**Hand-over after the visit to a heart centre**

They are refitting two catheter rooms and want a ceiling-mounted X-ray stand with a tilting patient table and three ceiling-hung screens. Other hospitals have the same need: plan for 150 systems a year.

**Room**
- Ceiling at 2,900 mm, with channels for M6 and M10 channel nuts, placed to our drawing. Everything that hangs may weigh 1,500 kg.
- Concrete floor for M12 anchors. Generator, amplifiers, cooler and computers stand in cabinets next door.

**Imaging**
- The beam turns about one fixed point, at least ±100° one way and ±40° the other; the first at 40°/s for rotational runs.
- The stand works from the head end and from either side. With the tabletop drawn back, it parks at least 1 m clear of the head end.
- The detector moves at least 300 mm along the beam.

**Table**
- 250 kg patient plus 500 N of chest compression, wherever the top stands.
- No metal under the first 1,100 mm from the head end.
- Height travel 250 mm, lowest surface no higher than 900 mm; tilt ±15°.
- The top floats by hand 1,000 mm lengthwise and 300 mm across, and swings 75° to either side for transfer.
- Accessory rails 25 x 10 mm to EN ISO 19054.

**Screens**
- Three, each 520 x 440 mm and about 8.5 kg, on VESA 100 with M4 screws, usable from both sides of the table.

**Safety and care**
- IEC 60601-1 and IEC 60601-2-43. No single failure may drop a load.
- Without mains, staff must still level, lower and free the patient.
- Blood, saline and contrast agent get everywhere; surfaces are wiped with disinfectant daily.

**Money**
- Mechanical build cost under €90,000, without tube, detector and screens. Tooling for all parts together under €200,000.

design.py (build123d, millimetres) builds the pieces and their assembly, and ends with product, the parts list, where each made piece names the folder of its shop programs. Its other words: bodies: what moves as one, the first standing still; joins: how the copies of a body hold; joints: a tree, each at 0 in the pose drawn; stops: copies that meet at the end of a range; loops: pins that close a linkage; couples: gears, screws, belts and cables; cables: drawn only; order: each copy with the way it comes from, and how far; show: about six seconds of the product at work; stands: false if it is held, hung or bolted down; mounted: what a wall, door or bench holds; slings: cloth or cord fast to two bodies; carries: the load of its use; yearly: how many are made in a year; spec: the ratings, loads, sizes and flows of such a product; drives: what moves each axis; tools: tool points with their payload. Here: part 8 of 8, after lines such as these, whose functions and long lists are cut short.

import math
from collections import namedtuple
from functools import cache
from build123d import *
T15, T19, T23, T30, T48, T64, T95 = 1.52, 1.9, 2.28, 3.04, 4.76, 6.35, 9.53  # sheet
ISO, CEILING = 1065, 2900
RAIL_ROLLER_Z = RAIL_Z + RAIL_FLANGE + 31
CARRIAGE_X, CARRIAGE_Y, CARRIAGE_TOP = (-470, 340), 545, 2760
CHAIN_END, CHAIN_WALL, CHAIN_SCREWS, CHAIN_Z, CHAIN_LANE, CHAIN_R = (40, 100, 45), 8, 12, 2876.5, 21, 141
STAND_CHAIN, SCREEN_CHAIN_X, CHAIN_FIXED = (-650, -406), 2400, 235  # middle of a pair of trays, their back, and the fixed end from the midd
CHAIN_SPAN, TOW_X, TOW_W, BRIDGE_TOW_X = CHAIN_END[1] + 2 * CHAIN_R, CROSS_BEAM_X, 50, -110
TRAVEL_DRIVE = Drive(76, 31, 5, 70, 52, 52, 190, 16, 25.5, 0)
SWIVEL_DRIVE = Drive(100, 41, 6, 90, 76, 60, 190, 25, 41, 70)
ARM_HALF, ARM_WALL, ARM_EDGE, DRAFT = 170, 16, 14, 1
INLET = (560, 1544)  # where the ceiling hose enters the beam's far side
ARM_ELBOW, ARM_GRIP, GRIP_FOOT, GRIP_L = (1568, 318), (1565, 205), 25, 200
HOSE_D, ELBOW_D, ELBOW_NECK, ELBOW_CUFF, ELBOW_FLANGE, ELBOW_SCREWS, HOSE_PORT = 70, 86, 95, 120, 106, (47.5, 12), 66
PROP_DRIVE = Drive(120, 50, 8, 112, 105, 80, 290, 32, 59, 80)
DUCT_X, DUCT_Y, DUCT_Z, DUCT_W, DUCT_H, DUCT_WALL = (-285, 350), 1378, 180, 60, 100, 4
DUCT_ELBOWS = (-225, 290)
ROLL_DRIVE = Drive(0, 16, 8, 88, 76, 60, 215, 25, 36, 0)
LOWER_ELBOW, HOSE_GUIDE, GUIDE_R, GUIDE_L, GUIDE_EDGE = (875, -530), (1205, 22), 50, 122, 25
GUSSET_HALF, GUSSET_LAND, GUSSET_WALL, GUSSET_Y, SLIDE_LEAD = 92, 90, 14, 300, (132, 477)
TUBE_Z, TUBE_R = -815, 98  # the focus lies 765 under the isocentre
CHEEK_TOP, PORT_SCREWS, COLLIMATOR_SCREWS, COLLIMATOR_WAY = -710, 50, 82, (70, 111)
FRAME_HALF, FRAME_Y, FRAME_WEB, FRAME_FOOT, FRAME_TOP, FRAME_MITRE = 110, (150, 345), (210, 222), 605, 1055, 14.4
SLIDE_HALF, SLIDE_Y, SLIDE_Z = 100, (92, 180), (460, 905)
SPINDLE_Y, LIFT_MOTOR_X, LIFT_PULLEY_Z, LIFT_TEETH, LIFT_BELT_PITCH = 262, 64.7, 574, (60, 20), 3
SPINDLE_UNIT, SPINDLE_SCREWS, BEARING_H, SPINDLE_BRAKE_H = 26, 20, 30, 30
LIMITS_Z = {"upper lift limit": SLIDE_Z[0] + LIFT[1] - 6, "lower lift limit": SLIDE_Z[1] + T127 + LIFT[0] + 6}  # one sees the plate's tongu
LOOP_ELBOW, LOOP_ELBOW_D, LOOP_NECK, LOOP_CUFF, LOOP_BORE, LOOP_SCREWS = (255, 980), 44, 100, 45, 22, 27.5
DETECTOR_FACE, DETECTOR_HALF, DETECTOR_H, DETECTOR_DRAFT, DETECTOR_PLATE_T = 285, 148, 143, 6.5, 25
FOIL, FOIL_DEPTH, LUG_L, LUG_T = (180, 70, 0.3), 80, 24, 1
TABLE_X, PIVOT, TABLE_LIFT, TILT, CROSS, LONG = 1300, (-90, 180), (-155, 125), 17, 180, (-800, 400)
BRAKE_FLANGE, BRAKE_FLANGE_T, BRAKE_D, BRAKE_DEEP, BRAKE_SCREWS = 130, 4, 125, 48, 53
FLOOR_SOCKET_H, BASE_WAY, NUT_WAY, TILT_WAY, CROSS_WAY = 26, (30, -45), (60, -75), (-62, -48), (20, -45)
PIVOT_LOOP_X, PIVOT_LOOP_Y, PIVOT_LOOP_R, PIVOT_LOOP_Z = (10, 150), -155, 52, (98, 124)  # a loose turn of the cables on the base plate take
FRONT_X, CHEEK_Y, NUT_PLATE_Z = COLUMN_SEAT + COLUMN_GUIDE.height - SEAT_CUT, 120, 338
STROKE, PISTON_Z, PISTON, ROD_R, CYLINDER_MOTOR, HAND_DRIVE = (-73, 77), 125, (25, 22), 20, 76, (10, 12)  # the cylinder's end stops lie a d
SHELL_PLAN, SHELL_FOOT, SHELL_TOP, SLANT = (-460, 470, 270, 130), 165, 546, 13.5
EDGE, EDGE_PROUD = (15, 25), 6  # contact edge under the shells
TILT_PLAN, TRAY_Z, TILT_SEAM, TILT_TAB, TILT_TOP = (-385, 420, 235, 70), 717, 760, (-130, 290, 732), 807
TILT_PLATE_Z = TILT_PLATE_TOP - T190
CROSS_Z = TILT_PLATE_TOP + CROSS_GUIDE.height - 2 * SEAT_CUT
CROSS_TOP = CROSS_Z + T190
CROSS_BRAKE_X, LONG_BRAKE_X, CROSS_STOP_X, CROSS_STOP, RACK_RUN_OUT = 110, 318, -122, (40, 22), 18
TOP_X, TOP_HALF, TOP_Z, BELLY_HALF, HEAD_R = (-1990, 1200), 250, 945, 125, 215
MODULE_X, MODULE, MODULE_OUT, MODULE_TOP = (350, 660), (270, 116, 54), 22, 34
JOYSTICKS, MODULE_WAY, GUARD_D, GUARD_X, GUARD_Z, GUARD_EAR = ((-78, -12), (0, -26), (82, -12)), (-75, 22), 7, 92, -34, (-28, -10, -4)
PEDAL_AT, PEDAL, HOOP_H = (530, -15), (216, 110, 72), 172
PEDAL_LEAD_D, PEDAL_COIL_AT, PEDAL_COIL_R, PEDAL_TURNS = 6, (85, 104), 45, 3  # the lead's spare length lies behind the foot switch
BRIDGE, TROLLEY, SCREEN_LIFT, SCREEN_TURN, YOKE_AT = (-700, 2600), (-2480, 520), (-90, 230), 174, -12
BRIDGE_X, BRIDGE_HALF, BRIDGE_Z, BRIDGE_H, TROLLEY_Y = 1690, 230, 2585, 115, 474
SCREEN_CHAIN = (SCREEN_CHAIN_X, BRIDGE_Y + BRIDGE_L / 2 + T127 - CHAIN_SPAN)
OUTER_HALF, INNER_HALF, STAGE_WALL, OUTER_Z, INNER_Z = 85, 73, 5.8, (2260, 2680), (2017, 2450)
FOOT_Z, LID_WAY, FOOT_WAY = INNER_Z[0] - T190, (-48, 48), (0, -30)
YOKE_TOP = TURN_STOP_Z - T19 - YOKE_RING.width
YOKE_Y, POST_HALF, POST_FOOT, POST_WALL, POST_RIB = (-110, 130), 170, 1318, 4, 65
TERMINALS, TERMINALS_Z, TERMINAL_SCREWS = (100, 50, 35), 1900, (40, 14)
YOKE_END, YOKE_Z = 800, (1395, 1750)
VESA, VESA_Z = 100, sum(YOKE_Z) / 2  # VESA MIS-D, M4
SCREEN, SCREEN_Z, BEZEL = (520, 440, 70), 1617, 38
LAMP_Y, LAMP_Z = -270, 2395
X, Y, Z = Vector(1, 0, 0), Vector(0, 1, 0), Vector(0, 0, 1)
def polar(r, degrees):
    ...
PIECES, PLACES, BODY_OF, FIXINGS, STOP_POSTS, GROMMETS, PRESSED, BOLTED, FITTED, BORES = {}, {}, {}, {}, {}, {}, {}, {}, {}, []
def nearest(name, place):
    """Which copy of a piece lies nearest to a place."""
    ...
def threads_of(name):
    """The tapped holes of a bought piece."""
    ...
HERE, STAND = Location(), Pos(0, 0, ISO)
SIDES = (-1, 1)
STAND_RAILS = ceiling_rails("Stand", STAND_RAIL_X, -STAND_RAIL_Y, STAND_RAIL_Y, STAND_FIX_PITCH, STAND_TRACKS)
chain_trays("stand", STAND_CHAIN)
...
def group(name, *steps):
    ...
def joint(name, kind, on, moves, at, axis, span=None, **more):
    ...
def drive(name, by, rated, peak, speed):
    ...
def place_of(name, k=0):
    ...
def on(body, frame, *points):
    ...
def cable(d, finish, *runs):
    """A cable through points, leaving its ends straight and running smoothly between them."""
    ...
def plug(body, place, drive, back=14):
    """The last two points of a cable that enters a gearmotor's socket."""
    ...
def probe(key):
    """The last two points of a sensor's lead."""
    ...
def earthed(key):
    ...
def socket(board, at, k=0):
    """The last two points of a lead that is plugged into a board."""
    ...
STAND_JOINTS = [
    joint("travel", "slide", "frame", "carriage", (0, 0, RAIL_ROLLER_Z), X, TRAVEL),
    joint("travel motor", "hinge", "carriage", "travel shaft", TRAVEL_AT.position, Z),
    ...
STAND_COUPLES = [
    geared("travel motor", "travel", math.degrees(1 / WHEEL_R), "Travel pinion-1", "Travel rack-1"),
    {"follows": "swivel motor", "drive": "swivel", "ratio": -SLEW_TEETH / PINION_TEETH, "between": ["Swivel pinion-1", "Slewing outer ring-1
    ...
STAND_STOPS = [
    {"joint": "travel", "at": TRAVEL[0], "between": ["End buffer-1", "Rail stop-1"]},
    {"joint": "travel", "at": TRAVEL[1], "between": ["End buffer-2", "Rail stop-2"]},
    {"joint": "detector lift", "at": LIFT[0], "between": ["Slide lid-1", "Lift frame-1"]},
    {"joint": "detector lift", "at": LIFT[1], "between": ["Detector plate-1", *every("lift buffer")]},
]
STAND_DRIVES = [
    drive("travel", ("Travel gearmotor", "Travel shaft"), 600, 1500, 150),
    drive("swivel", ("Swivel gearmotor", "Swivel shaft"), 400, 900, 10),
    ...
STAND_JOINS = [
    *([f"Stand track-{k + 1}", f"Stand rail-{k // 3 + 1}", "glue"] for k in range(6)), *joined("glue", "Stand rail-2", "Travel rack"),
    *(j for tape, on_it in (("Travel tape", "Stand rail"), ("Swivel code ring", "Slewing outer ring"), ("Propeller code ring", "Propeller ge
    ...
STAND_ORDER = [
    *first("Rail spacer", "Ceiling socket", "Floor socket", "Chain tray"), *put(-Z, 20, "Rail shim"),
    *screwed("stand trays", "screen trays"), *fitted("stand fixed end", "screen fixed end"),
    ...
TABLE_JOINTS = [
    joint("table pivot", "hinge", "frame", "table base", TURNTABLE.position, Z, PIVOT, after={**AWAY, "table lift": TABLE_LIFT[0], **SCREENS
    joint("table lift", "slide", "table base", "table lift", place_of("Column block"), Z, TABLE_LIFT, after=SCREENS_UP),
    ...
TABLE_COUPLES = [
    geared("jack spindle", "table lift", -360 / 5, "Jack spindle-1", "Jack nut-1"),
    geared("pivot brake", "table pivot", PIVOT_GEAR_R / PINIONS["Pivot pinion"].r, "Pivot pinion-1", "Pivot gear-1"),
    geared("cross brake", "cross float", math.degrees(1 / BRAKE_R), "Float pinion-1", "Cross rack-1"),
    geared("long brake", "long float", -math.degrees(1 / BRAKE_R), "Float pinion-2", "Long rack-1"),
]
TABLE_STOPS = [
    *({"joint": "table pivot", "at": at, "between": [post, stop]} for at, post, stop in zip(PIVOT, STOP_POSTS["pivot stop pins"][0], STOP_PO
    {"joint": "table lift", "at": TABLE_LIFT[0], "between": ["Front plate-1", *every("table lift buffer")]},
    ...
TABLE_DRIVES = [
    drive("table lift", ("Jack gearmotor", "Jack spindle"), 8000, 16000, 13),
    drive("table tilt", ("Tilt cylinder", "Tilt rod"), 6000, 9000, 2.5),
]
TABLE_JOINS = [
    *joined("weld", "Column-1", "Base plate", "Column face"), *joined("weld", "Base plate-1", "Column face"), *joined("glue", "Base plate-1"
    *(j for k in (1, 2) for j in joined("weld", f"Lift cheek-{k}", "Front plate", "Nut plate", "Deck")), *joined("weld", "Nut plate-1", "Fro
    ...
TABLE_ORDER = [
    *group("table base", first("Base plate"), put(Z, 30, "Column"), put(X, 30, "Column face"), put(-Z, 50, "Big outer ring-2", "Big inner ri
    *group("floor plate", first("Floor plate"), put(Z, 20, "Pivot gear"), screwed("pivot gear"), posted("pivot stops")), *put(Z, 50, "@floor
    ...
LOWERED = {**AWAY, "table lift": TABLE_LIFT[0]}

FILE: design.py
SCREEN_JOINTS = [
    joint("bridge", "slide", "frame", "bridge", (BRIDGE_X, 0, RAIL_ROLLER_Z), X, BRIDGE, after=LOWERED, holds_by=[every("bridge pads")[0], "Screen rail-1"]),
    joint("trolley", "slide", "bridge", "trolley", TROLLEY_AT.position + Z * TROLLEY_ROLLER_Z, Y, TROLLEY, after=LOWERED, holds_by=[every("trolley pads")[0], "Bridge beam-1"]),
    joint("screen lift", "slide", "trolley", "inner stage", place_of("Stage collar"), Z, SCREEN_LIFT, after={"bridge": BRIDGE[1]}),
    joint("screen turn", "hinge", "inner stage", "yoke", place_of("Yoke inner ring"), Z, (-SCREEN_TURN - YOKE_AT, SCREEN_TURN - YOKE_AT), after=LOWERED, holds_by=["Yoke inner ring-1", "Yoke outer ring-1"]),
]
SCREEN_STOPS = [
    *({"joint": "bridge", "at": at, "between": [roller, stop]} for at, roller, stop in zip(BRIDGE, every("bridge rollers"), every("bridge buffers"))),
    *({"joint": "trolley", "at": at, "between": [roller, every("trolley stops")[k]]} for at, roller, k in zip(TROLLEY, every("trolley rollers"), (0, 3))),
    {"joint": "screen lift", "at": SCREEN_LIFT[0], "between": ["Moving pad-1", "Fixed pad-1"]},
    {"joint": "screen lift", "at": SCREEN_LIFT[1], "between": ["Moving pad-1", "Stage lid-1"]},
    *({"joint": "screen turn", "at": s * SCREEN_TURN - YOKE_AT, "between": every("Yoke stop", "Turn stop")} for s in SIDES),
]
SCREEN_DRIVES = [drive("screen lift", ("Screen actuator", "Actuator rod"), 2500, 3500, 20)]
SCREEN_JOINS = [
    *paired("glue", "Screen track", "Screen rail"), *paired("glue", "Bridge track", "Bridge beam"), *joined("glue", "Lamp post-1", "Lamp box"), *joined("snap", "Lamp box-1", "Warning lamp"),
    *joined("weld", "Trolley plate-1", "Trolley cheek", "Outer stage"), *joined("weld", "Outer stage-1", "Stage lid"), *joined("glue", "Outer stage-1", "Stage collar"), *joined("weld", "Inner stage-1", "Stage foot"),
    *joined("press", "Stage foot-1", "Cable bush"),
    *joined("weld", "Yoke plate-1", "Yoke stop"), *joined("weld", "Yoke post-1", "Yoke plate", "Yoke arm", "Handrail"), *paired("weld", "Arm cap", "Yoke arm"), *paired("weld", "Handrail stay", "Arm cap"),
    *joined("weld", "Handrail-1", "Handrail stay"), *joined("glue", "Yoke post-1", "Post cove"), *joined("snap", "Yoke post-1", "Lift rocker", "Pilot lamp"),
    *([f"Stop button-{k + 1}", f"Arm cap-{k}", "snap"] for k in (1, 2)),
]
YOKE_X, YOKE_BACK = YOKE.x_axis.direction, YOKE.y_axis.direction
SCREEN_ORDER = [
    *(step for k in (1, 2) for step in (*group(f"screen rail {k}", first(f"Screen rail-{k}"), put(Z, 20, f"Screen track-{k}")), *put(-Z, 100, f"@screen rail {k}"))), *screwed("Screen rails"),
    *group("trolley", first("Outer stage"), put(Z, 130, "Trolley plate"), put(Z, 20, "Trolley cheek"), put(Z, 20, "Stage lid"), lined("lid way"), nutted("trolley rollers"), screwed("trolley pads"), fitted("trolley earth"),
           put(-Z, 440, "Screen actuator", "Actuator rod"), screwed("screen actuator"),
           group("inner stage", first("Inner stage"), put(-Z, 20, "Stage foot"), put(Z, 25, "Cable bush"), fitted("stage earth"), put(Z, 220, "Stage collar"), own_way("Moving pad", 10), screwed("moving pads"), own_way("Fixed pad", 10), melted_in("fixed pads")),
           put(-Z, 460, "@inner stage"), screwed("fixed pads", "actuator rod")),
    *group("bridge", first("Truck"), put(-Y, 20, "Hanger-1", "Hanger-2"), put(Y, 20, "Hanger-3", "Hanger-4"), screwed("hangers to trucks", "bridge pads"), nutted("bridge rollers"),
           *(step for k in (1, 2) for step in (group(f"beam {k}", first(f"Bridge beam-{k}"), put(Z, 20, f"Bridge track-{k}")), put(-Z, 60, f"@beam {k}"))), screwed("hangers to beams"),
           put(Y, 1000, "@trolley"), own_way("Bridge end", 20), screwed("bridge ends", "trolley stops"), put(Y, 20, "Cable box"), put(Y, 110, "cable box"), lined("bridge way"),
           put(Y, 20, "Bridge tow arm"), screwed("bridge tow arm"), fitted("bridge earth", "screen moving end"),
           group("lamp", first("Lamp post"), put(-Z, 40, "Lamp box"), put(-Z, 40, "Warning lamp")), put(-X, 20, "@lamp"), screwed("lamp post")),
    *put(X, 3500, "@bridge"), *put(Y, 60, "Rail stop-5", "Rail stop-6"), *put(-Y, 60, "Rail stop-7", "Rail stop-8"), *put(Y, 90, *every("screen stops")[:4]), *led([Y * -72, Z * -120], *every("screen stops")[4:]), *screwed("bridge buffers"),
    *group("yoke", first("Yoke post"), put(Z, 20, "Yoke plate"), put(Z, 20, "Yoke stop"), put(-YOKE_X, 20, "Yoke arm-1"), put(YOKE_X, 20, "Yoke arm-2"), put(-YOKE_X, 20, "Arm cap-1"), put(YOKE_X, 20, "Arm cap-2"),
           put(-YOKE_BACK, 80, "Handrail"), put(YOKE_BACK, 250, "Handrail stay"), put(-Z, 640, "Terminal box"), screwed("terminal box"),
           put(-YOKE_BACK, 40, "Post cove", "Lift rocker", "Pilot lamp"), lined("left arm way", "right arm way"), fitted("yoke earth"), put(-YOKE_X, 30, "Stop button-2"), put(YOKE_X, 30, "Stop button-3"),
           put(Z, 20, "Yoke inner ring", "Yoke outer ring"), screwed("yoke outer", "yoke cover spacers"), put(Z, 20, "Ring spacer"), put(Z, 20, "Turn stop"), put(Z, 100, "Yoke cover"), screwed("yoke cover")),
    *put(-Z, 60, "@yoke"), *screwed("yoke inner"), *(step for k in (1, 2, 3) for step in put(-YOKE_BACK, 30, f"Screen-{k}", f"Screen glass-{k}")), *screwed("middle screen", "outer screens"),
    *put(YOKE_BACK, 20, "Arm back"), *screwed("arm backs"), *put(-Z, 10, "Post lid"), *screwed("post lid"),
]

# Electrics. Generator, servo amplifiers, image computers and cooler stand in cabinets on three-phase 400 V, and are left out;
# the cables end at the two ceiling sockets and the floor socket. Each supply has its own breaker or fuse in the cabinet.
#   40 to 125 kV, 1 A from the generator: two high-voltage cables and the stator lead to the tube, beside two coolant hoses.
#   230 V servo amplifiers, each with a 24 V 1 A brake output: propeller 1.5 kW (8 A, 16 A peak), roll 600 W (3.6 A, 11 A), table jack 500 W (3 A, 9 A),
#     tilt cylinder 600 W (3.6 A, 11 A; a second output for its spindle's brake); 1.5 mm2 hybrid cables with earth, brake and encoder pairs.
#   230 V 2 kVA from a battery inverter in the cabinet feeds the amplifiers of jack and tilt cylinder, so that the table is levelled and lowered without mains.
#     If one of these amplifiers fails, a spanner winds its drive by the hand drive: the cylinder's behind the bellows' seam, the jack's behind the plinth.
#   48 V servo amplifiers, likewise: travel 200 W (6 A, 18 A), swivel 150 W (4.5 A, 13 A), detector lift 100 W (3 A, 9 A); 2.5 mm2.
#     The detector lift's brake output feeds the motor's brake and the spindle's.
#   Each stand amplifier stops and backs off when its current leaves what the pose asks (about 200 N at the arc), or when motor encoder and read head disagree.
#   24 V 20 A: four read heads and six limit switches (to the controller's inputs), collimator, detector,
#     two proximity boards with four foils each (detector cover and tube hood), touch screen, foot switch, warning lamp, screen actuator (5 A) with its rocker and pilot lamp,
#     and the contact mat on the lower arm: it stops roll and propeller and backs them off, and within 120 of the floor they only creep.
#   24 V 10 A with a battery in the cabinet, outside the stop loop, so that the patient can be freed without mains: the table's controller, both module boards (CAN) with
#     their joysticks and the pan grip, the brake board (3 A), the brakes' three encoders, two contact edges (they reverse the table lift), and the clutches of
#     travel and swivel (0.5 A each), which open while a release button on the L-arm is pressed.
#   From the encoders of jack, tilt cylinder and long float the table's controller works out how high the loaded head end is, and stops lift and tilt 120 above the floor.
#   The brake board frees the two float brakes while the pan grip is pressed, and the pivot brake by a joystick. Relays switch the coils' plus and transistors their minus;
#     the controller reads both back, so no single fault frees a brake. Only the floats' relay is fed through the level switch: a tilted top can't run away, but can be swung.
#   230 V 2 A with earth, and video: three screens.
#   Earth, 4 mm2: a lug of its own on carriage, L-arm, saddle, arc, table base, table lift, tilt frame, cross slide, both float beams, bridge, trolley,
#     inner stage and yoke, so that no bearing carries it.
#   The three stop buttons lie in series in a two-channel 24 V loop: it drops the amplifiers' contactor, and all brakes fall in.
# The loops of travel and bridge lie in energy chains on the ceiling's trays, the trolley's on the bridge beams' ledges, and the long float's on the cross plate;
# of the chains only the ceiling's end brackets are drawn, and cables are clipped along their fixed runs
# Through the stand the lines run as a loose bundle, drawn as one at the size that they pack to; the hose ends have a clear bore of 60.
ARM_BUNDLE, SADDLE_BUNDLE, ARC_BUNDLE = 53, 50, 48
HOSE, BLACK, ORANGE, EARTH = "#9a9b9d plastic", "black rubber", "#d9731a rubber", "#8fb31d rubber"
JUNCTION = (0, 190, 2870)
ARM_RUN = [(60, INLET[0] + 25, INLET[1]), (0, 720, INLET[1]), (0, 900, INLET[1] - 5), (0, 1060, 1480), (-30, 1170, 1070), (-60, 1400, 720), (-60, 1560, 440)]
OUT_OF_HOSE = [on(BODY_OF[f"Hose elbow-{k + 1}"], p, (0, -40, ELBOW_NECK), (0, -8, ELBOW_NECK - 14), (0, 0, 40), (0, 0, 10)) for k, p in enumerate(PLACES["Hose elbow"])]
ARC_ENTRY = OUT_OF_HOSE[3] + on("arc", STAND, (40, *LOWER_ELBOW))
DUCT_SPLIT, HEAD_SPLIT = (0, DUCT_Y + DUCT_W / 2, DUCT_Z), (0, 350, 930)
DETECTOR_RUN = [(SLIDE_HALF - 10, *SLIDE_LEAD), (35, 130, SLIDE_LEAD[1]), (0, 126, 455), (0, 126, 425)]
LOWER_RUN = [(700, -675), (480, -760), (330, -820)]
UP_THE_ARC = [at_arc(0, 1110, a) for a in range(-14, 68, 9)]

def chain_run(body, middle, socket_at, moving_x, bend_x, lane=0):
    """From a ceiling socket along the trays' back, round the chain's bend and through its moving end; lane is how far outside the chain's middle."""
    s, r, centre = math.copysign(1, bend_x - moving_x), CHAIN_R + lane, middle[1] + CHAIN_SPAN / 2
    fixed = [(x, centre - r, CHAIN_Z) for x in (socket_at[0] + s * 55, socket_at[0] + s * 400, middle[0] + CHAIN_FIXED - s * 60, middle[0] + CHAIN_FIXED + s * 60)]
    bend = [(bend_x - s * 60, centre - r), *((bend_x + s * u, centre + v) for u, v in (polar(r, a) for a in range(-90, 91, 45))), (bend_x - s * 60, centre + r)]
    return on("frame", HERE, *fixed) + on(body, HERE, *((*p, CHAIN_Z) for p in (*bend, (moving_x + s * 60, centre + r), (moving_x - s * 30, centre + r))))


STAND_CABLES = [
    *(cable(40, HOSE, chain_run("carriage", STAND_CHAIN, SOCKETS[0], TOW_X, 560, s * CHAIN_LANE), on("carriage", HERE, (110, s * 21 + TOW_Y - CHAIN_END[1] / 2, CHAIN_Z), (s * 15 - 15, s * 15 - 25, CHAIN_Z), (s * 21 - 50, 80, CHAIN_Z), JUNCTION)) for s in SIDES),
    cable(ARM_BUNDLE, BLACK, on("carriage", HERE, JUNCTION, (80, 270, 2870), (190, 300, 2869), (262, 300, 2866), (300, 300, 2832), (CARRIAGE_X[1] - 8, 300, 2824), (CARRIAGE_X[1] + 15, 300, 2824))),
    cable(HOSE_D, HOSE, on("carriage", HERE, (CARRIAGE_X[1] + 15, 300, 2824), (430, 300, 2824), (575, 332, 2786), (710, 405, 2660), (740, 555, 2475), (850, 910, 2400)),
          on("L-arm", HERE, (800, 1050, 2530), (660, 1028, 2665), (385, 623, 2632), (310, 577, 2616), (240, INLET[0], ISO + INLET[1]), (ARM_HALF + 15, INLET[0], ISO + INLET[1]))),  # its bight reaches back for the whole swivel
    cable(10, ORANGE, on("carriage", HERE, JUNCTION, (70, 250, 2850), (95, 320, 2824)), plug("carriage", TRAVEL_AT, TRAVEL_DRIVE)),
    cable(10, ORANGE, on("carriage", HERE, JUNCTION, (-90, 110, 2830), (-120, -100, 2810), (-20, -165, 2800), (100, -230, 2800), (120, -400, 2800)), plug("carriage", SWIVEL_AT, SWIVEL_DRIVE)),
    cable(5, BLACK, on("carriage", HERE, JUNCTION, (-100, 110, 2830), (-135, -100, 2800), (-100, -420, 2785), (-30, -478, 2778)), probe("travel sensor")),
    cable(5, BLACK, on("carriage", HERE, JUNCTION, (85, 180, 2825)), probe("swivel sensor")),
    cable(4, EARTH, on("carriage", HERE, JUNCTION, (30, 215, 2810)), earthed("carriage earth")),
    cable(4, EARTH, on("L-arm", STAND, ARM_RUN[-1], (-85, 1600, 300)), earthed("arm earth")),
    cable(4, EARTH, on("saddle", STAND, DUCT_SPLIT, (0, DUCT_Y + DUCT_W / 2, DUCT_Z + 70), (20, 1372, 262), (25, 1365, 150), (25, 1356, -20)), earthed("saddle earth")),
    cable(4, EARTH, ARC_ENTRY, on("arc", STAND, *((-65, y, z + 20) for y, z in LOWER_RUN), (-85, 180, -735), (-88, 0, -724)), earthed("arc earth")),
    cable(ARM_BUNDLE, BLACK, on("L-arm", STAND, (ARM_HALF + 15, *INLET), (ARM_HALF - 30, *INLET), *ARM_RUN)),
    cable(SADDLE_BUNDLE, BLACK, on("L-arm", STAND, ARM_RUN[-1], (-85, ARM_ELBOW[0], ARM_ELBOW[1] + 25), (-140, *ARM_ELBOW)), OUT_OF_HOSE[0][::-1]),
    cable(12, ORANGE, on("L-arm", STAND, ARM_RUN[-1], (-90, 1585, 400), (-105, 1600, 280), (-122, 1638, 190), (-124, 1655, 60), (-118, 1652, -60)), plug("L-arm", PROP_AT, PROP_DRIVE)),
    *(cable(5, BLACK, on("L-arm", STAND, ARM_RUN[-1], (x, 1610, 300), (x, 1635, 120), (x, 1640, 65)), probe(key)) for x, key in ((-100, "propeller sensor"), (-70, "near propeller limit"), (70, "far propeller limit"))),

    *(cable(4, BLACK, on("L-arm", STAND, ARM_RUN[-1], (s * 100, ARM_GRIP[0], 290)), on("L-arm", button, (0, -10, -62), (0, 0, -48), (0, 0, 5 - GRIP_FOOT))) for s, button in zip(SIDES, PLACES["Release button"])),
    cable(HOSE_D, HOSE, on("L-arm", PLACES["Hose elbow"][0], (0, -40, ELBOW_NECK), (0, -ELBOW_CUFF - 40, ELBOW_NECK)), on("L-arm", HERE, (-265, 1600, 800), (-262, 1570, 520), (-250, 1450, 385)),
          on("saddle", HERE, (-235, 1325, 540), (-226, 1285, 820)), on("saddle", PLACES["Hose elbow"][1], (0, -ELBOW_CUFF - 40, ELBOW_NECK), (0, -40, ELBOW_NECK))),
    *(cable(d, BLACK, hose, on("saddle", STAND, (x, DUCT_Y + 6, DUCT_Z), (x - s * 24, *DUCT_SPLIT[1:]), (x - s * 70, *DUCT_SPLIT[1:]), DUCT_SPLIT))
      for d, hose, x, s in zip((SADDLE_BUNDLE, ARC_BUNDLE), OUT_OF_HOSE[1:3], DUCT_ELBOWS, SIDES)),
    cable(12, ORANGE, on("saddle", STAND, DUCT_SPLIT, (0, DUCT_Y + DUCT_W / 2, DUCT_Z + 70), (-40, 1405, 350), (-48, 1355, 490), (-30, 1280, 575), (-25, 1200, 570)), plug("saddle", ROLL_AT, ROLL_DRIVE)),
    cable(5, BLACK, on("saddle", STAND, DUCT_SPLIT, (0, DUCT_Y + DUCT_W / 2, DUCT_Z + 70), (-10, 1385, 280)), probe("roll sensor")),
    *(cable(5, BLACK, on("saddle", STAND, DUCT_SPLIT, (0, DUCT_Y + DUCT_W / 2, DUCT_Z + 70), *by), probe(key))
      for key, by in zip(ROLL_LIMITS, ([(-15, 1372, 262), (-18, 1362, 150), (-15, 1352, 0)], [(-35, 1415, 350), (-35, 1372, 490), (-28, 1275, 615), (-18, 1190, 665)]))),
    cable(4, BLACK, ARC_ENTRY, on("arc", MAT_LEAD, (0, 0, -40), (0, 0, -15), (0, 0, 0))),
    cable(HOSE_D, HOSE, on("saddle", PLACES["Hose elbow"][2], (0, -40, ELBOW_NECK), (0, -ELBOW_CUFF - 40, ELBOW_NECK)), on("saddle", HERE, (280, 1270, 800), (270, 1120, 420), (270, 860, 250)),
          on("arc", HERE, (240, 600, 330), (205, 560, 470), (199, 660, 540)), on("arc", PLACES["Hose elbow"][3], (0, -ELBOW_CUFF, ELBOW_NECK), (0, -40, ELBOW_NECK))),
    *(cable(d, finish, ARC_ENTRY, on("arc", STAND, *((x, y, z + dz + 12) for y, z in LOWER_RUN), (x, 250, TUBE_Z + dz), (x, 214, TUBE_Z + dz)))
      for x in (-30, 30) for d, finish, dz in ((18, "#b8b8b4 rubber", -12), (12, "#3c6fb0 rubber", 38))),
    cable(10, BLACK, ARC_ENTRY, on("arc", STAND, *((0, y, z + 30) for y, z in LOWER_RUN), (0, 250, TUBE_Z + 20), (0, 200, TUBE_Z + 20))),
    cable(5, BLACK, ARC_ENTRY, on("arc", STAND, *((65, y, z + 20) for y, z in LOWER_RUN), (78, 180, -735), (*COLLIMATOR_WAY, -722), (*COLLIMATOR_WAY, -685), (102, 92, -672), (108, 0, -672), (95, -100, -668), (30, -106, -655)),
          socket("Proximity board", (0, 24), 1)),
    cable(8, BLACK, ARC_ENTRY, on("arc", STAND, *((65, y, z + 20) for y, z in LOWER_RUN), (78, 180, -735), (*COLLIMATOR_WAY, -722), (*COLLIMATOR_WAY, -680), (70, 90, -650), (70, 72, -645))),
    cable(20, BLACK, ARC_ENTRY, on("arc", STAND, (0, 985, -400), *UP_THE_ARC, (0, 370, 1000), HEAD_SPLIT)),
    cable(8, ORANGE, on("arc", STAND, HEAD_SPLIT, (40, 320, 850), (LIFT_MOTOR_X, SPINDLE_Y, 790), (LIFT_MOTOR_X, SPINDLE_Y, FRAME_FOOT + 135))),
    *(cable(5, BLACK, on("arc", STAND, HEAD_SPLIT, (-50, 290, 850), (-55, 275, z + 35)), probe(key)) for key, z in LIMITS_Z.items()),
    cable(4, BLACK, on("arc", STAND, HEAD_SPLIT, (0, 330, 800), (0, 320, 690), (0, 305, 655), (0, SPINDLE_Y + SPINDLE_UNIT, FRAME_FOOT + BEARING_H + 20))),
    cable(18, HOSE, on("arc", STAND, HEAD_SPLIT, (45, 285, 970)), on("arc", LOOP_AT, (0, 0, -25), (0, 0, 0), (0, 0, LOOP_NECK - 40), (0, 0, LOOP_NECK - 18), (0, -16, LOOP_NECK), (0, -LOOP_CUFF, LOOP_NECK)), on("arc", STAND, (210, 415, 925), (210, 465, 760)),
          on("detector", STAND, (205, 390, 560), (185, 205, 478), (SLIDE_HALF + 25, *SLIDE_LEAD), (SLIDE_HALF - 10, *SLIDE_LEAD))),
    cable(10, BLACK, on("detector", STAND, *DETECTOR_RUN, (0, 102, 390), (0, 98, PANEL_TOP + 12))),
    cable(5, BLACK, on("detector", STAND, *DETECTOR_RUN, (0, 70, 408), (0, -20, 406)), socket("Proximity board", (0, 24))),
    *(cable(2, BLACK, socket("Proximity board", (26, -7.5 - 2.5 * k))[::-1], on("detector", foil, (0, 45, 30), (0, 34, 8), (0, 28, FOIL[2]))) for k, foil in enumerate(PLACES["Sensing foil"][:4])),
    *(cable(2, BLACK, socket("Proximity board", (26, -7.5 - 2.5 * k), 1)[::-1], on("arc", STAND, *by), on("arc", foil, (0, 0, 8), (0, 0, FOIL[2])))
      for k, (foil, by) in enumerate(zip(PLACES["Sensing foil"][4:], ([], [(100, -90, -630), (106, 0, -625), (90, 95, -610)], [(-104, -95, -625)], [(104, -95, -625)])))),
]
PIVOT_LOOP = [*(Vector(PIVOT_LOOP_X[1], PIVOT_LOOP_Y, PIVOT_LOOP_Z[0]) + polar(PIVOT_LOOP_R, 90 - 45 * k) for k in range(5)),
              *(Vector(PIVOT_LOOP_X[0], PIVOT_LOOP_Y, PIVOT_LOOP_Z[0] + (PIVOT_LOOP_Z[1] - PIVOT_LOOP_Z[0]) * k / 4) + polar(PIVOT_LOOP_R, -90 - 45 * k) for k in range(5))]
FROM_THE_FLOOR = on("frame", TABLE, (0, 0, FLOOR_SOCKET_H), (0, 0, FLOOR_SOCKET_H + 10)) + on("table base", TABLE, (4, -6, 58), (14, -22, 79), (26, -46, 94), (52, -82, 99), (95, -101, 98), *PIVOT_LOOP)
UP_THE_TABLE = on("table base", TABLE, (200, -160, 150), (262, -125, 225)) + on("table lift", TABLE, (150, -85, 280), (*NUT_WAY, NUT_PLATE_Z - 10), (*NUT_WAY, NUT_PLATE_Z + 25), (*NUT_WAY, 420))
ALONG_THE_BASE = on("table base", TABLE, (70, -105, 122))
BRAKE_LEADS = [socket("Brake board", (x, 23))[::-1] for x in (10, 24, 38)]
TO_THE_TILT = on("table lift", TABLE, (-20, -90, 540), (-130, -70, 630)) + on("tilt frame", TABLE, (-75, -55, 715), (*TILT_WAY, TILT_PLATE_Z - 20), (*TILT_WAY, TILT_TOP + 4))
TO_THE_CROSS = on("tilt frame", TABLE, (-66, -66, 826)) + on("cross slide", TABLE, (-62, -110, 826), (-25, -135, 826), (18, -100, 826), (*CROSS_WAY, CROSS_Z - 3), (*CROSS_WAY, CROSS_TOP + 4))
OVER_THE_PLINTH = on("table lift", TABLE, (-436, 45, 260), (-436, 45, 330), (-434, 48, 480), (-360, 110, 545), (-200, 165, 520), (120, 165, 460), (200, 60, 440), (170, -70, 440), (*NUT_WAY, 420))
LANES, LANE_Z, TOP_SPLIT = (-122, -52), 878, (1150, -52, 890)
LONG_LOOP = on("cross slide", TABLE, (45, -62, 882), (95, -90, 880), (60, LANES[0], LANE_Z), (-60, LANES[0], LANE_Z), (-180, LANES[0], LANE_Z), (-215, sum(LANES) / 2, LANE_Z + 5), (-180, LANES[1], 890)) + on("tabletop", TABLE, (220, LANES[1], 890), (700, LANES[1], 890), TOP_SPLIT)
UP_TO_THE_TILT = FROM_THE_FLOOR + ALONG_THE_BASE + UP_THE_TABLE + TO_THE_TILT[:3]
TO_THE_BRAKES = [  # from the base to each holding brake's socket
    on("table base", TABLE, (280, -20, 128), (250, 80, 121), (PIVOT_BRAKE[0] + BRAKE_D / 2 + 20, PIVOT_BRAKE[1], 115), (PIVOT_BRAKE[0] + BRAKE_D / 2, PIVOT_BRAKE[1], 115)),
    UP_THE_TABLE + TO_THE_TILT[:3] + on("tilt frame", TABLE, (-20, -72, 712), (50, -82, 728), (CROSS_BRAKE_X - 10, -88, 766), (CROSS_BRAKE_X, -BRAKE_D / 2, 772)),
    UP_THE_TABLE + TO_THE_TILT + TO_THE_CROSS + on("cross slide", TABLE, (40, -45, 879), (150, -45, 879), (LONG_BRAKE_X - 62, -30, 879), (LONG_BRAKE_X - 48, -28, CROSS_TOP + BRAKE_FLANGE_T)),
]
PEDAL_COIL = [Vector(*PEDAL_COIL_AT, PEDAL_LEAD_D * (0.5 + k / 8)) + polar(PEDAL_COIL_R, 135 - 45 * k) for k in range(8 * PEDAL_TURNS)]
MODULE_LEADS = [on("tabletop", p, (*MODULE_WAY, -MODULE[2] - 16), (*MODULE_WAY, 10 - MODULE[2]), (-68, 22, -20), (-46, 22, -19)) for p in PLACES["Module case"]]


def round_the_beam(s, *along):
    """From under the tabletop round a beam's foot end, and forward behind the accessory rail."""
    return on("tabletop", TABLE, TOP_SPLIT, (1192, s * 120, 885), (1195, s * 220, 882), (1183, s * 262, 868), *((x, s * 247.5, 880) for x in (1110, 1060, *along)))


TABLE_CABLES = [
    cable(12, ORANGE, FROM_THE_FLOOR, on("table base", TABLE, (70, -75, 126), (170, -70, 128), (180, -34, 126))),
    cable(8, BLACK, FROM_THE_FLOOR, ALONG_THE_BASE, on("table base", TABLE, (230, -110, 118)), socket("Brake board", (-52, 0))),
    cable(4, BLACK, FROM_THE_FLOOR, ALONG_THE_BASE, on("table base", TABLE, (230, -125, 118)), socket("Brake board", (-38, -24))),
    cable(4, EARTH, FROM_THE_FLOOR, on("table base", TABLE, (90, -68, 100), (180, -60, 88)), earthed("base earth")),
    cable(4, EARTH, FROM_THE_FLOOR, ALONG_THE_BASE, UP_THE_TABLE[:-1], on("table lift", TABLE, (45, -82, 385)), earthed("lift earth")),
    cable(12, ORANGE, FROM_THE_FLOOR, ALONG_THE_BASE, UP_THE_TABLE, on("tilt cylinder", CYLINDER, *((x, -CYLINDER_MOTOR, z) for x, z in ((-90, 135), (-56, 190), (-34, 190))))),
    cable(10, BLACK, UP_TO_THE_TILT, TO_THE_TILT[3:], TO_THE_CROSS, LONG_LOOP),
    *(cable(5, BLACK, lead, run) for lead, run in zip(BRAKE_LEADS, TO_THE_BRAKES)),
    *(cable(4, BLACK, FROM_THE_FLOOR, ALONG_THE_BASE, run) for run in TO_THE_BRAKES),  # their encoders
    cable(4, BLACK, socket("Brake board", (-28, 23))[::-1], UP_THE_TABLE, TO_THE_TILT[:3], on("tilt frame", TABLE, (-45, -75, 735)), probe("level switch")),
    cable(4, EARTH, UP_TO_THE_TILT, on("tilt frame", TABLE, (-100, -25, 728), (-100, 30, 730), (-68, 40, 755)), earthed("tilt earth")),
    cable(4, EARTH, UP_TO_THE_TILT, TO_THE_TILT[3:], TO_THE_CROSS, on("cross slide", TABLE, (12, -36, 876)), earthed("cross earth")),
    *(cable(4, EARTH, on("tabletop", TABLE, TOP_SPLIT, (1184, s * 85, 895)), earthed(key)) for key, s in zip(("near beam earth", "far beam earth"), SIDES)),
    cable(8, BLACK, round_the_beam(-1, 900, 700, 500), on("tabletop", TABLE, (400, -262, 858), (300, -315, 835)), MODULE_LEADS[0]),
    cable(8, BLACK, on("tabletop", PLACES["Module case"][0], (48, 22, -19), (105, 22, -13), (MODULE[0] / 2 + 2, 22, -13), (MODULE[0] / 2 + 22, 24, -40), (MODULE[0] / 2 + 45, 24, -85), (MODULE[0] / 2 + 85, 22, -90)), MODULE_LEADS[1]),
    cable(5, BLACK, socket("Module board", (48, 0), 1)[::-1], on("tabletop", PLACES["Stop button"][0], (0, 0, -40), (0, 0, -20))),
    *(cable(3, BLACK, socket("Module board", (17 * (k % 3) - 14, -19), k // 3)[::-1], on("tabletop", stick, (0, 8, -30), (0, 0, -16))) for k, stick in enumerate(PLACES["Joystick"])),
    cable(4, BLACK, on("tabletop", PLACES["Pan grip"][0], (0, -10, 76), (0, -10, 30), (0, -10, -18), (0, -11, -30), (0, -32, -52)), MODULE_LEADS[0][:2], socket("Module board", (-36, -19))),
    cable(6, BLACK, round_the_beam(1, 900, 740), on("tabletop", TABLE, (690, 248, 876), (645, 272, 864), (605, 305, 875)), on("tabletop", STEM, (36, 25, 20)), on("tabletop", TOUCH_BACK, (60, 25, -90), (60, 0, -70))),
    cable(PEDAL_LEAD_D, "#e8e8e4 rubber", on("foot switch", FOOT_SWITCH, (40, PEDAL[1] / 2, 35), (40, 75, 32), (38, 105, 12), *PEDAL_COIL, (65, 130, 65), (160, 110, 145)), on("table lift", TABLE * PEDAL_PORT, (0, 0, 60), (0, 0, 0), (0, 0, -12)), OVER_THE_PLINTH),
    *(cable(4, BLACK, on("table lift", TABLE, *((SHELL_PLAN[0] + 10, s * 10, z) for z in (EDGE_Z + EDGE[1] / 2, 205))), OVER_THE_PLINTH) for s in SIDES),
]
COLUMN_SPLIT, STAGE_SPLIT, YOKE_SPLIT = (*LID_WAY, 2600), (*FOOT_WAY, INNER_Z[0] + 16), (0, 20, 1680)
COIL_R, COIL_PITCH = 55, 20  # five loose turns round the actuator take up the lift and the yoke's turn


def coiled(body, z, first, count):
    return on(body, TROLLEY_AT, *((*polar(COIL_R, 135 + 45 * k), z - COIL_PITCH * (k - first) / 8) for k in range(first, first + count)))


DOWN_THE_COLUMN = [*on("trolley", TROLLEY_AT, COLUMN_SPLIT, (-45, 45, 2520)), *coiled("trolley", 2470, 1, 18), *on("trolley", TROLLEY_AT, (*polar(COIL_R, 270), 2385)), *coiled("inner stage", 2125, 21, 20),
                   *on("inner stage", TROLLEY_AT, (-48, -12, 2066), (-20, -30, 2054), STAGE_SPLIT)]
BOX, BOX_SPLIT, LOOP_Z, TERMINAL_PLUG = PLACES["Cable box"][0], (0, 0, 35), BRIDGE_TOP - 10, (0, 0, TERMINALS[2])
SCREEN_CABLES = [
    cable(20, HOSE, chain_run("bridge", SCREEN_CHAIN, SOCKETS[1], BRIDGE_X + BRIDGE_TOW_X, 1210), on("bridge", HERE, (1690, 1195, CHAIN_Z), (1775, 1258, 2850)),
          on("bridge", BOX, (0, 140, 50), (0, 40, 50), BOX_SPLIT)),
    cable(18, HOSE, on("bridge", BOX, BOX_SPLIT, (0, 0, -25), (0, 0, -45)), on("bridge", BRIDGE_AT, (60, 1060, 2650), (70, 960, LOOP_Z + 8), *((115, y, LOOP_Z) for y in (850, 760, 0, -560, -766)), (0, -881, LOOP_Z), (-115, -766, LOOP_Z)),
          on("trolley", TROLLEY_AT, (-115, -900, LOOP_Z), (-115, -250, LOOP_Z), (-115, -200, LOOP_Z), (-112, -50, LOOP_Z + 30), (-75, 25, OUTER_Z[1] + 80), (*LID_WAY, OUTER_Z[1] + 40), (*LID_WAY, OUTER_Z[1] + 20), COLUMN_SPLIT)),
    cable(4, EARTH, on("bridge", BOX, BOX_SPLIT, (0, 40, 50), (10, 85, 45), (70, 100, 12)), earthed("bridge earth")),
    cable(4, EARTH, on("trolley", TROLLEY_AT, (-75, 25, OUTER_Z[1] + 80), (-60, 15, OUTER_Z[1] + 34)), earthed("trolley earth")),
    cable(4, EARTH, on("inner stage", TROLLEY_AT, STAGE_SPLIT, (22, -46, INNER_Z[0] + 13)), earthed("stage earth")),
    cable(4, EARTH, on("yoke", YOKE, YOKE_SPLIT, (-20, 40, 1850), (-60, 58, YOKE_UNDER - 12)), earthed("yoke earth")),
    cable(18, BLACK, DOWN_THE_COLUMN),
    cable(18, BLACK, on("inner stage", TROLLEY_AT, STAGE_SPLIT, (*FOOT_WAY, INNER_Z[0]), (*FOOT_WAY, YOKE_TOP)), on("yoke", YOKE, (-15, -22, TERMINALS_Z + 25)), on("yoke", TERMINAL_BOX, (-15, 0, TERMINALS[2] + 45), TERMINAL_PLUG)),
    cable(18, BLACK, on("yoke", TERMINAL_BOX, TERMINAL_PLUG, (15, 0, TERMINALS[2] + 30)), on("yoke", YOKE, (-40, 22, 1830), YOKE_SPLIT)),
    *(cable(4, BLACK, on("yoke", YOKE, YOKE_SPLIT, (0, 20, 1480)), on("yoke", PLACES[name][0], (0, 10, -60), (0, 0, -20))) for name in ("Lift rocker", "Pilot lamp")),
    *(cable(10, BLACK, on("yoke", YOKE, YOKE_SPLIT, (s * 100, YOKE_MID, VESA_Z + 10), (s * 200, YOKE_MID, VESA_Z), (s * (SCREEN[0] - 20), -50, VESA_Z), (s * (SCREEN[0] + 2), YOKE_Y[0], VESA_Z))) for s in SIDES),
    cable(10, BLACK, on("yoke", YOKE, YOKE_SPLIT, (0, -50, VESA_Z + 10), (0, YOKE_Y[0], VESA_Z))),
    *(cable(5, BLACK, on("yoke", YOKE, YOKE_SPLIT, (s * 100, YOKE_MID, VESA_Z + 10), (s * 200, YOKE_MID, VESA_Z), (s * 700, STOP_AT[0] - 20, STOP_AT[1] - 10), (s * (YOKE_END + T30 - 20), *STOP_AT))) for s in SIDES),
    cable(6, BLACK, on("trolley", TROLLEY_AT, COLUMN_SPLIT, (0, -55, 2470), (38, -38, 2490), (38, -38, OUTER_Z[1] - 160))),
    cable(5, BLACK, on("bridge", BOX, BOX_SPLIT, (0, 40, 50), (0, 140, 50)), on("bridge", BRIDGE_AT, (-195, 1290, BRIDGE_TOP + 20), *((-195, y, BRIDGE_TOP + 3) for y in (1150, 1000, 400, 0, -130)), (-225, -185, BRIDGE_TOP + 12)),
          on("bridge", LAMP_POST, (-15, 62, BRIDGE_TOP - 10), (-15, 60, 2600), (-15, 60, LAMP_Z + 60), (-15, 85, LAMP_Z + 24))),
]

for piece, entry in PIECES.items():
    if "bought" in entry and (tapped_holes := threads_of(piece)):
        entry["threads"] = entry.get("threads", []) + tapped_holes
CUSHION_JOINS = [[cushion, post, "press"] for posts, cushions in STOP_POSTS.values() for post, cushion in zip(posts, cushions)]
GROMMET_JOINS = [[copy, wall, "press"] for copy, wall, _ in GROMMETS.values()]
INSERT_JOINS = [[copy, f"{f.into}-{nearest(f.into, place) + 1}", "press"] for f in FIXINGS.values() for copy, place in zip(f.inserts, f.places)]
PIN_JOINS = [[copy, f"{into}-{nearest(into, place) + 1}", "press"] for pins in PRESSED.values() for copy, place, into, _ in pins]

product = {
    "name": "Ceiling-mounted cardiac angiography system",
    "yearly": 150,
    "pieces": PIECES,
    "bodies": {body: [copy for copy in BODY_OF if BODY_OF[copy] == body] for body in dict.fromkeys(BODY_OF.values())},
    "joins": STAND_JOINS + TABLE_JOINS + SCREEN_JOINS + INSERT_JOINS + CUSHION_JOINS + GROMMET_JOINS + PIN_JOINS,
    "joints": STAND_JOINTS + TABLE_JOINTS + SCREEN_JOINTS,
    "stops": STAND_STOPS + TABLE_STOPS + SCREEN_STOPS,
    "couples": STAND_COUPLES + TABLE_COUPLES,
    "loops": [{"between": ["tilt rod", "tilt frame"], "at": list(TABLE.position + ROD_AT), "axis": [0, 1, 0]}],
    "slings": [["Bellows-1", "table lift", "tilt frame"]],  # it folds and stretches with the tilt, so the boat never meets it, and it is no stop
    "tools": [{"on": "Tabletop-1", "at": [TABLE_X - 1140, 0, TOP_Z], "payload_kg": 250}, {"on": "Detector panel-1", "at": [0, 0, ISO + DETECTOR_FACE], "payload_kg": 0}],
    "drives": STAND_DRIVES + TABLE_DRIVES + SCREEN_DRIVES,
    "order": STAND_ORDER + TABLE_ORDER + SCREEN_ORDER,
    "cables": STAND_CABLES + TABLE_CABLES + SCREEN_CABLES,
    "show": [
        {"move": {"table lift": 60, "long float": 150, "bridge": 500, "screen lift": 150, "screen turn": 15}, "seconds": 1},
        {"move": {"propeller": -40, "roll": 20, "detector lift": 100}, "seconds": 1.2},
        {"move": {"propeller": 40, "roll": -20}, "seconds": 1.5},
        {"move": {"propeller": 0, "roll": 0, "detector lift": -100}, "seconds": 1},
        {"move": {"swivel": 90, "detector lift": 120, "trolley": 300}, "seconds": 1.2},
        {"move": {"travel": -900, "table tilt": 8, "cross float": 100}, "seconds": 1.2},
    ],
    "carries": [{"on": ["Tabletop-1"], "newtons": 2950}],  # a patient of 250 kg, and 500 N of chest compression
    "spec": {
        "grams": 1740000,  # estimate: stand about 1,100 kg, table 450 kg, screen suspension 190 kg
        "volts": 230,
        "mates": [["Yoke post-1", "VESA 100"]],
    },
    "stands": False,
    "mounted": every("Rail spacer", "Stand rails", "Screen rails", "Chain tray", "stand trays", "screen trays", "Floor plate", "Ceiling socket", "Floor socket"),
}
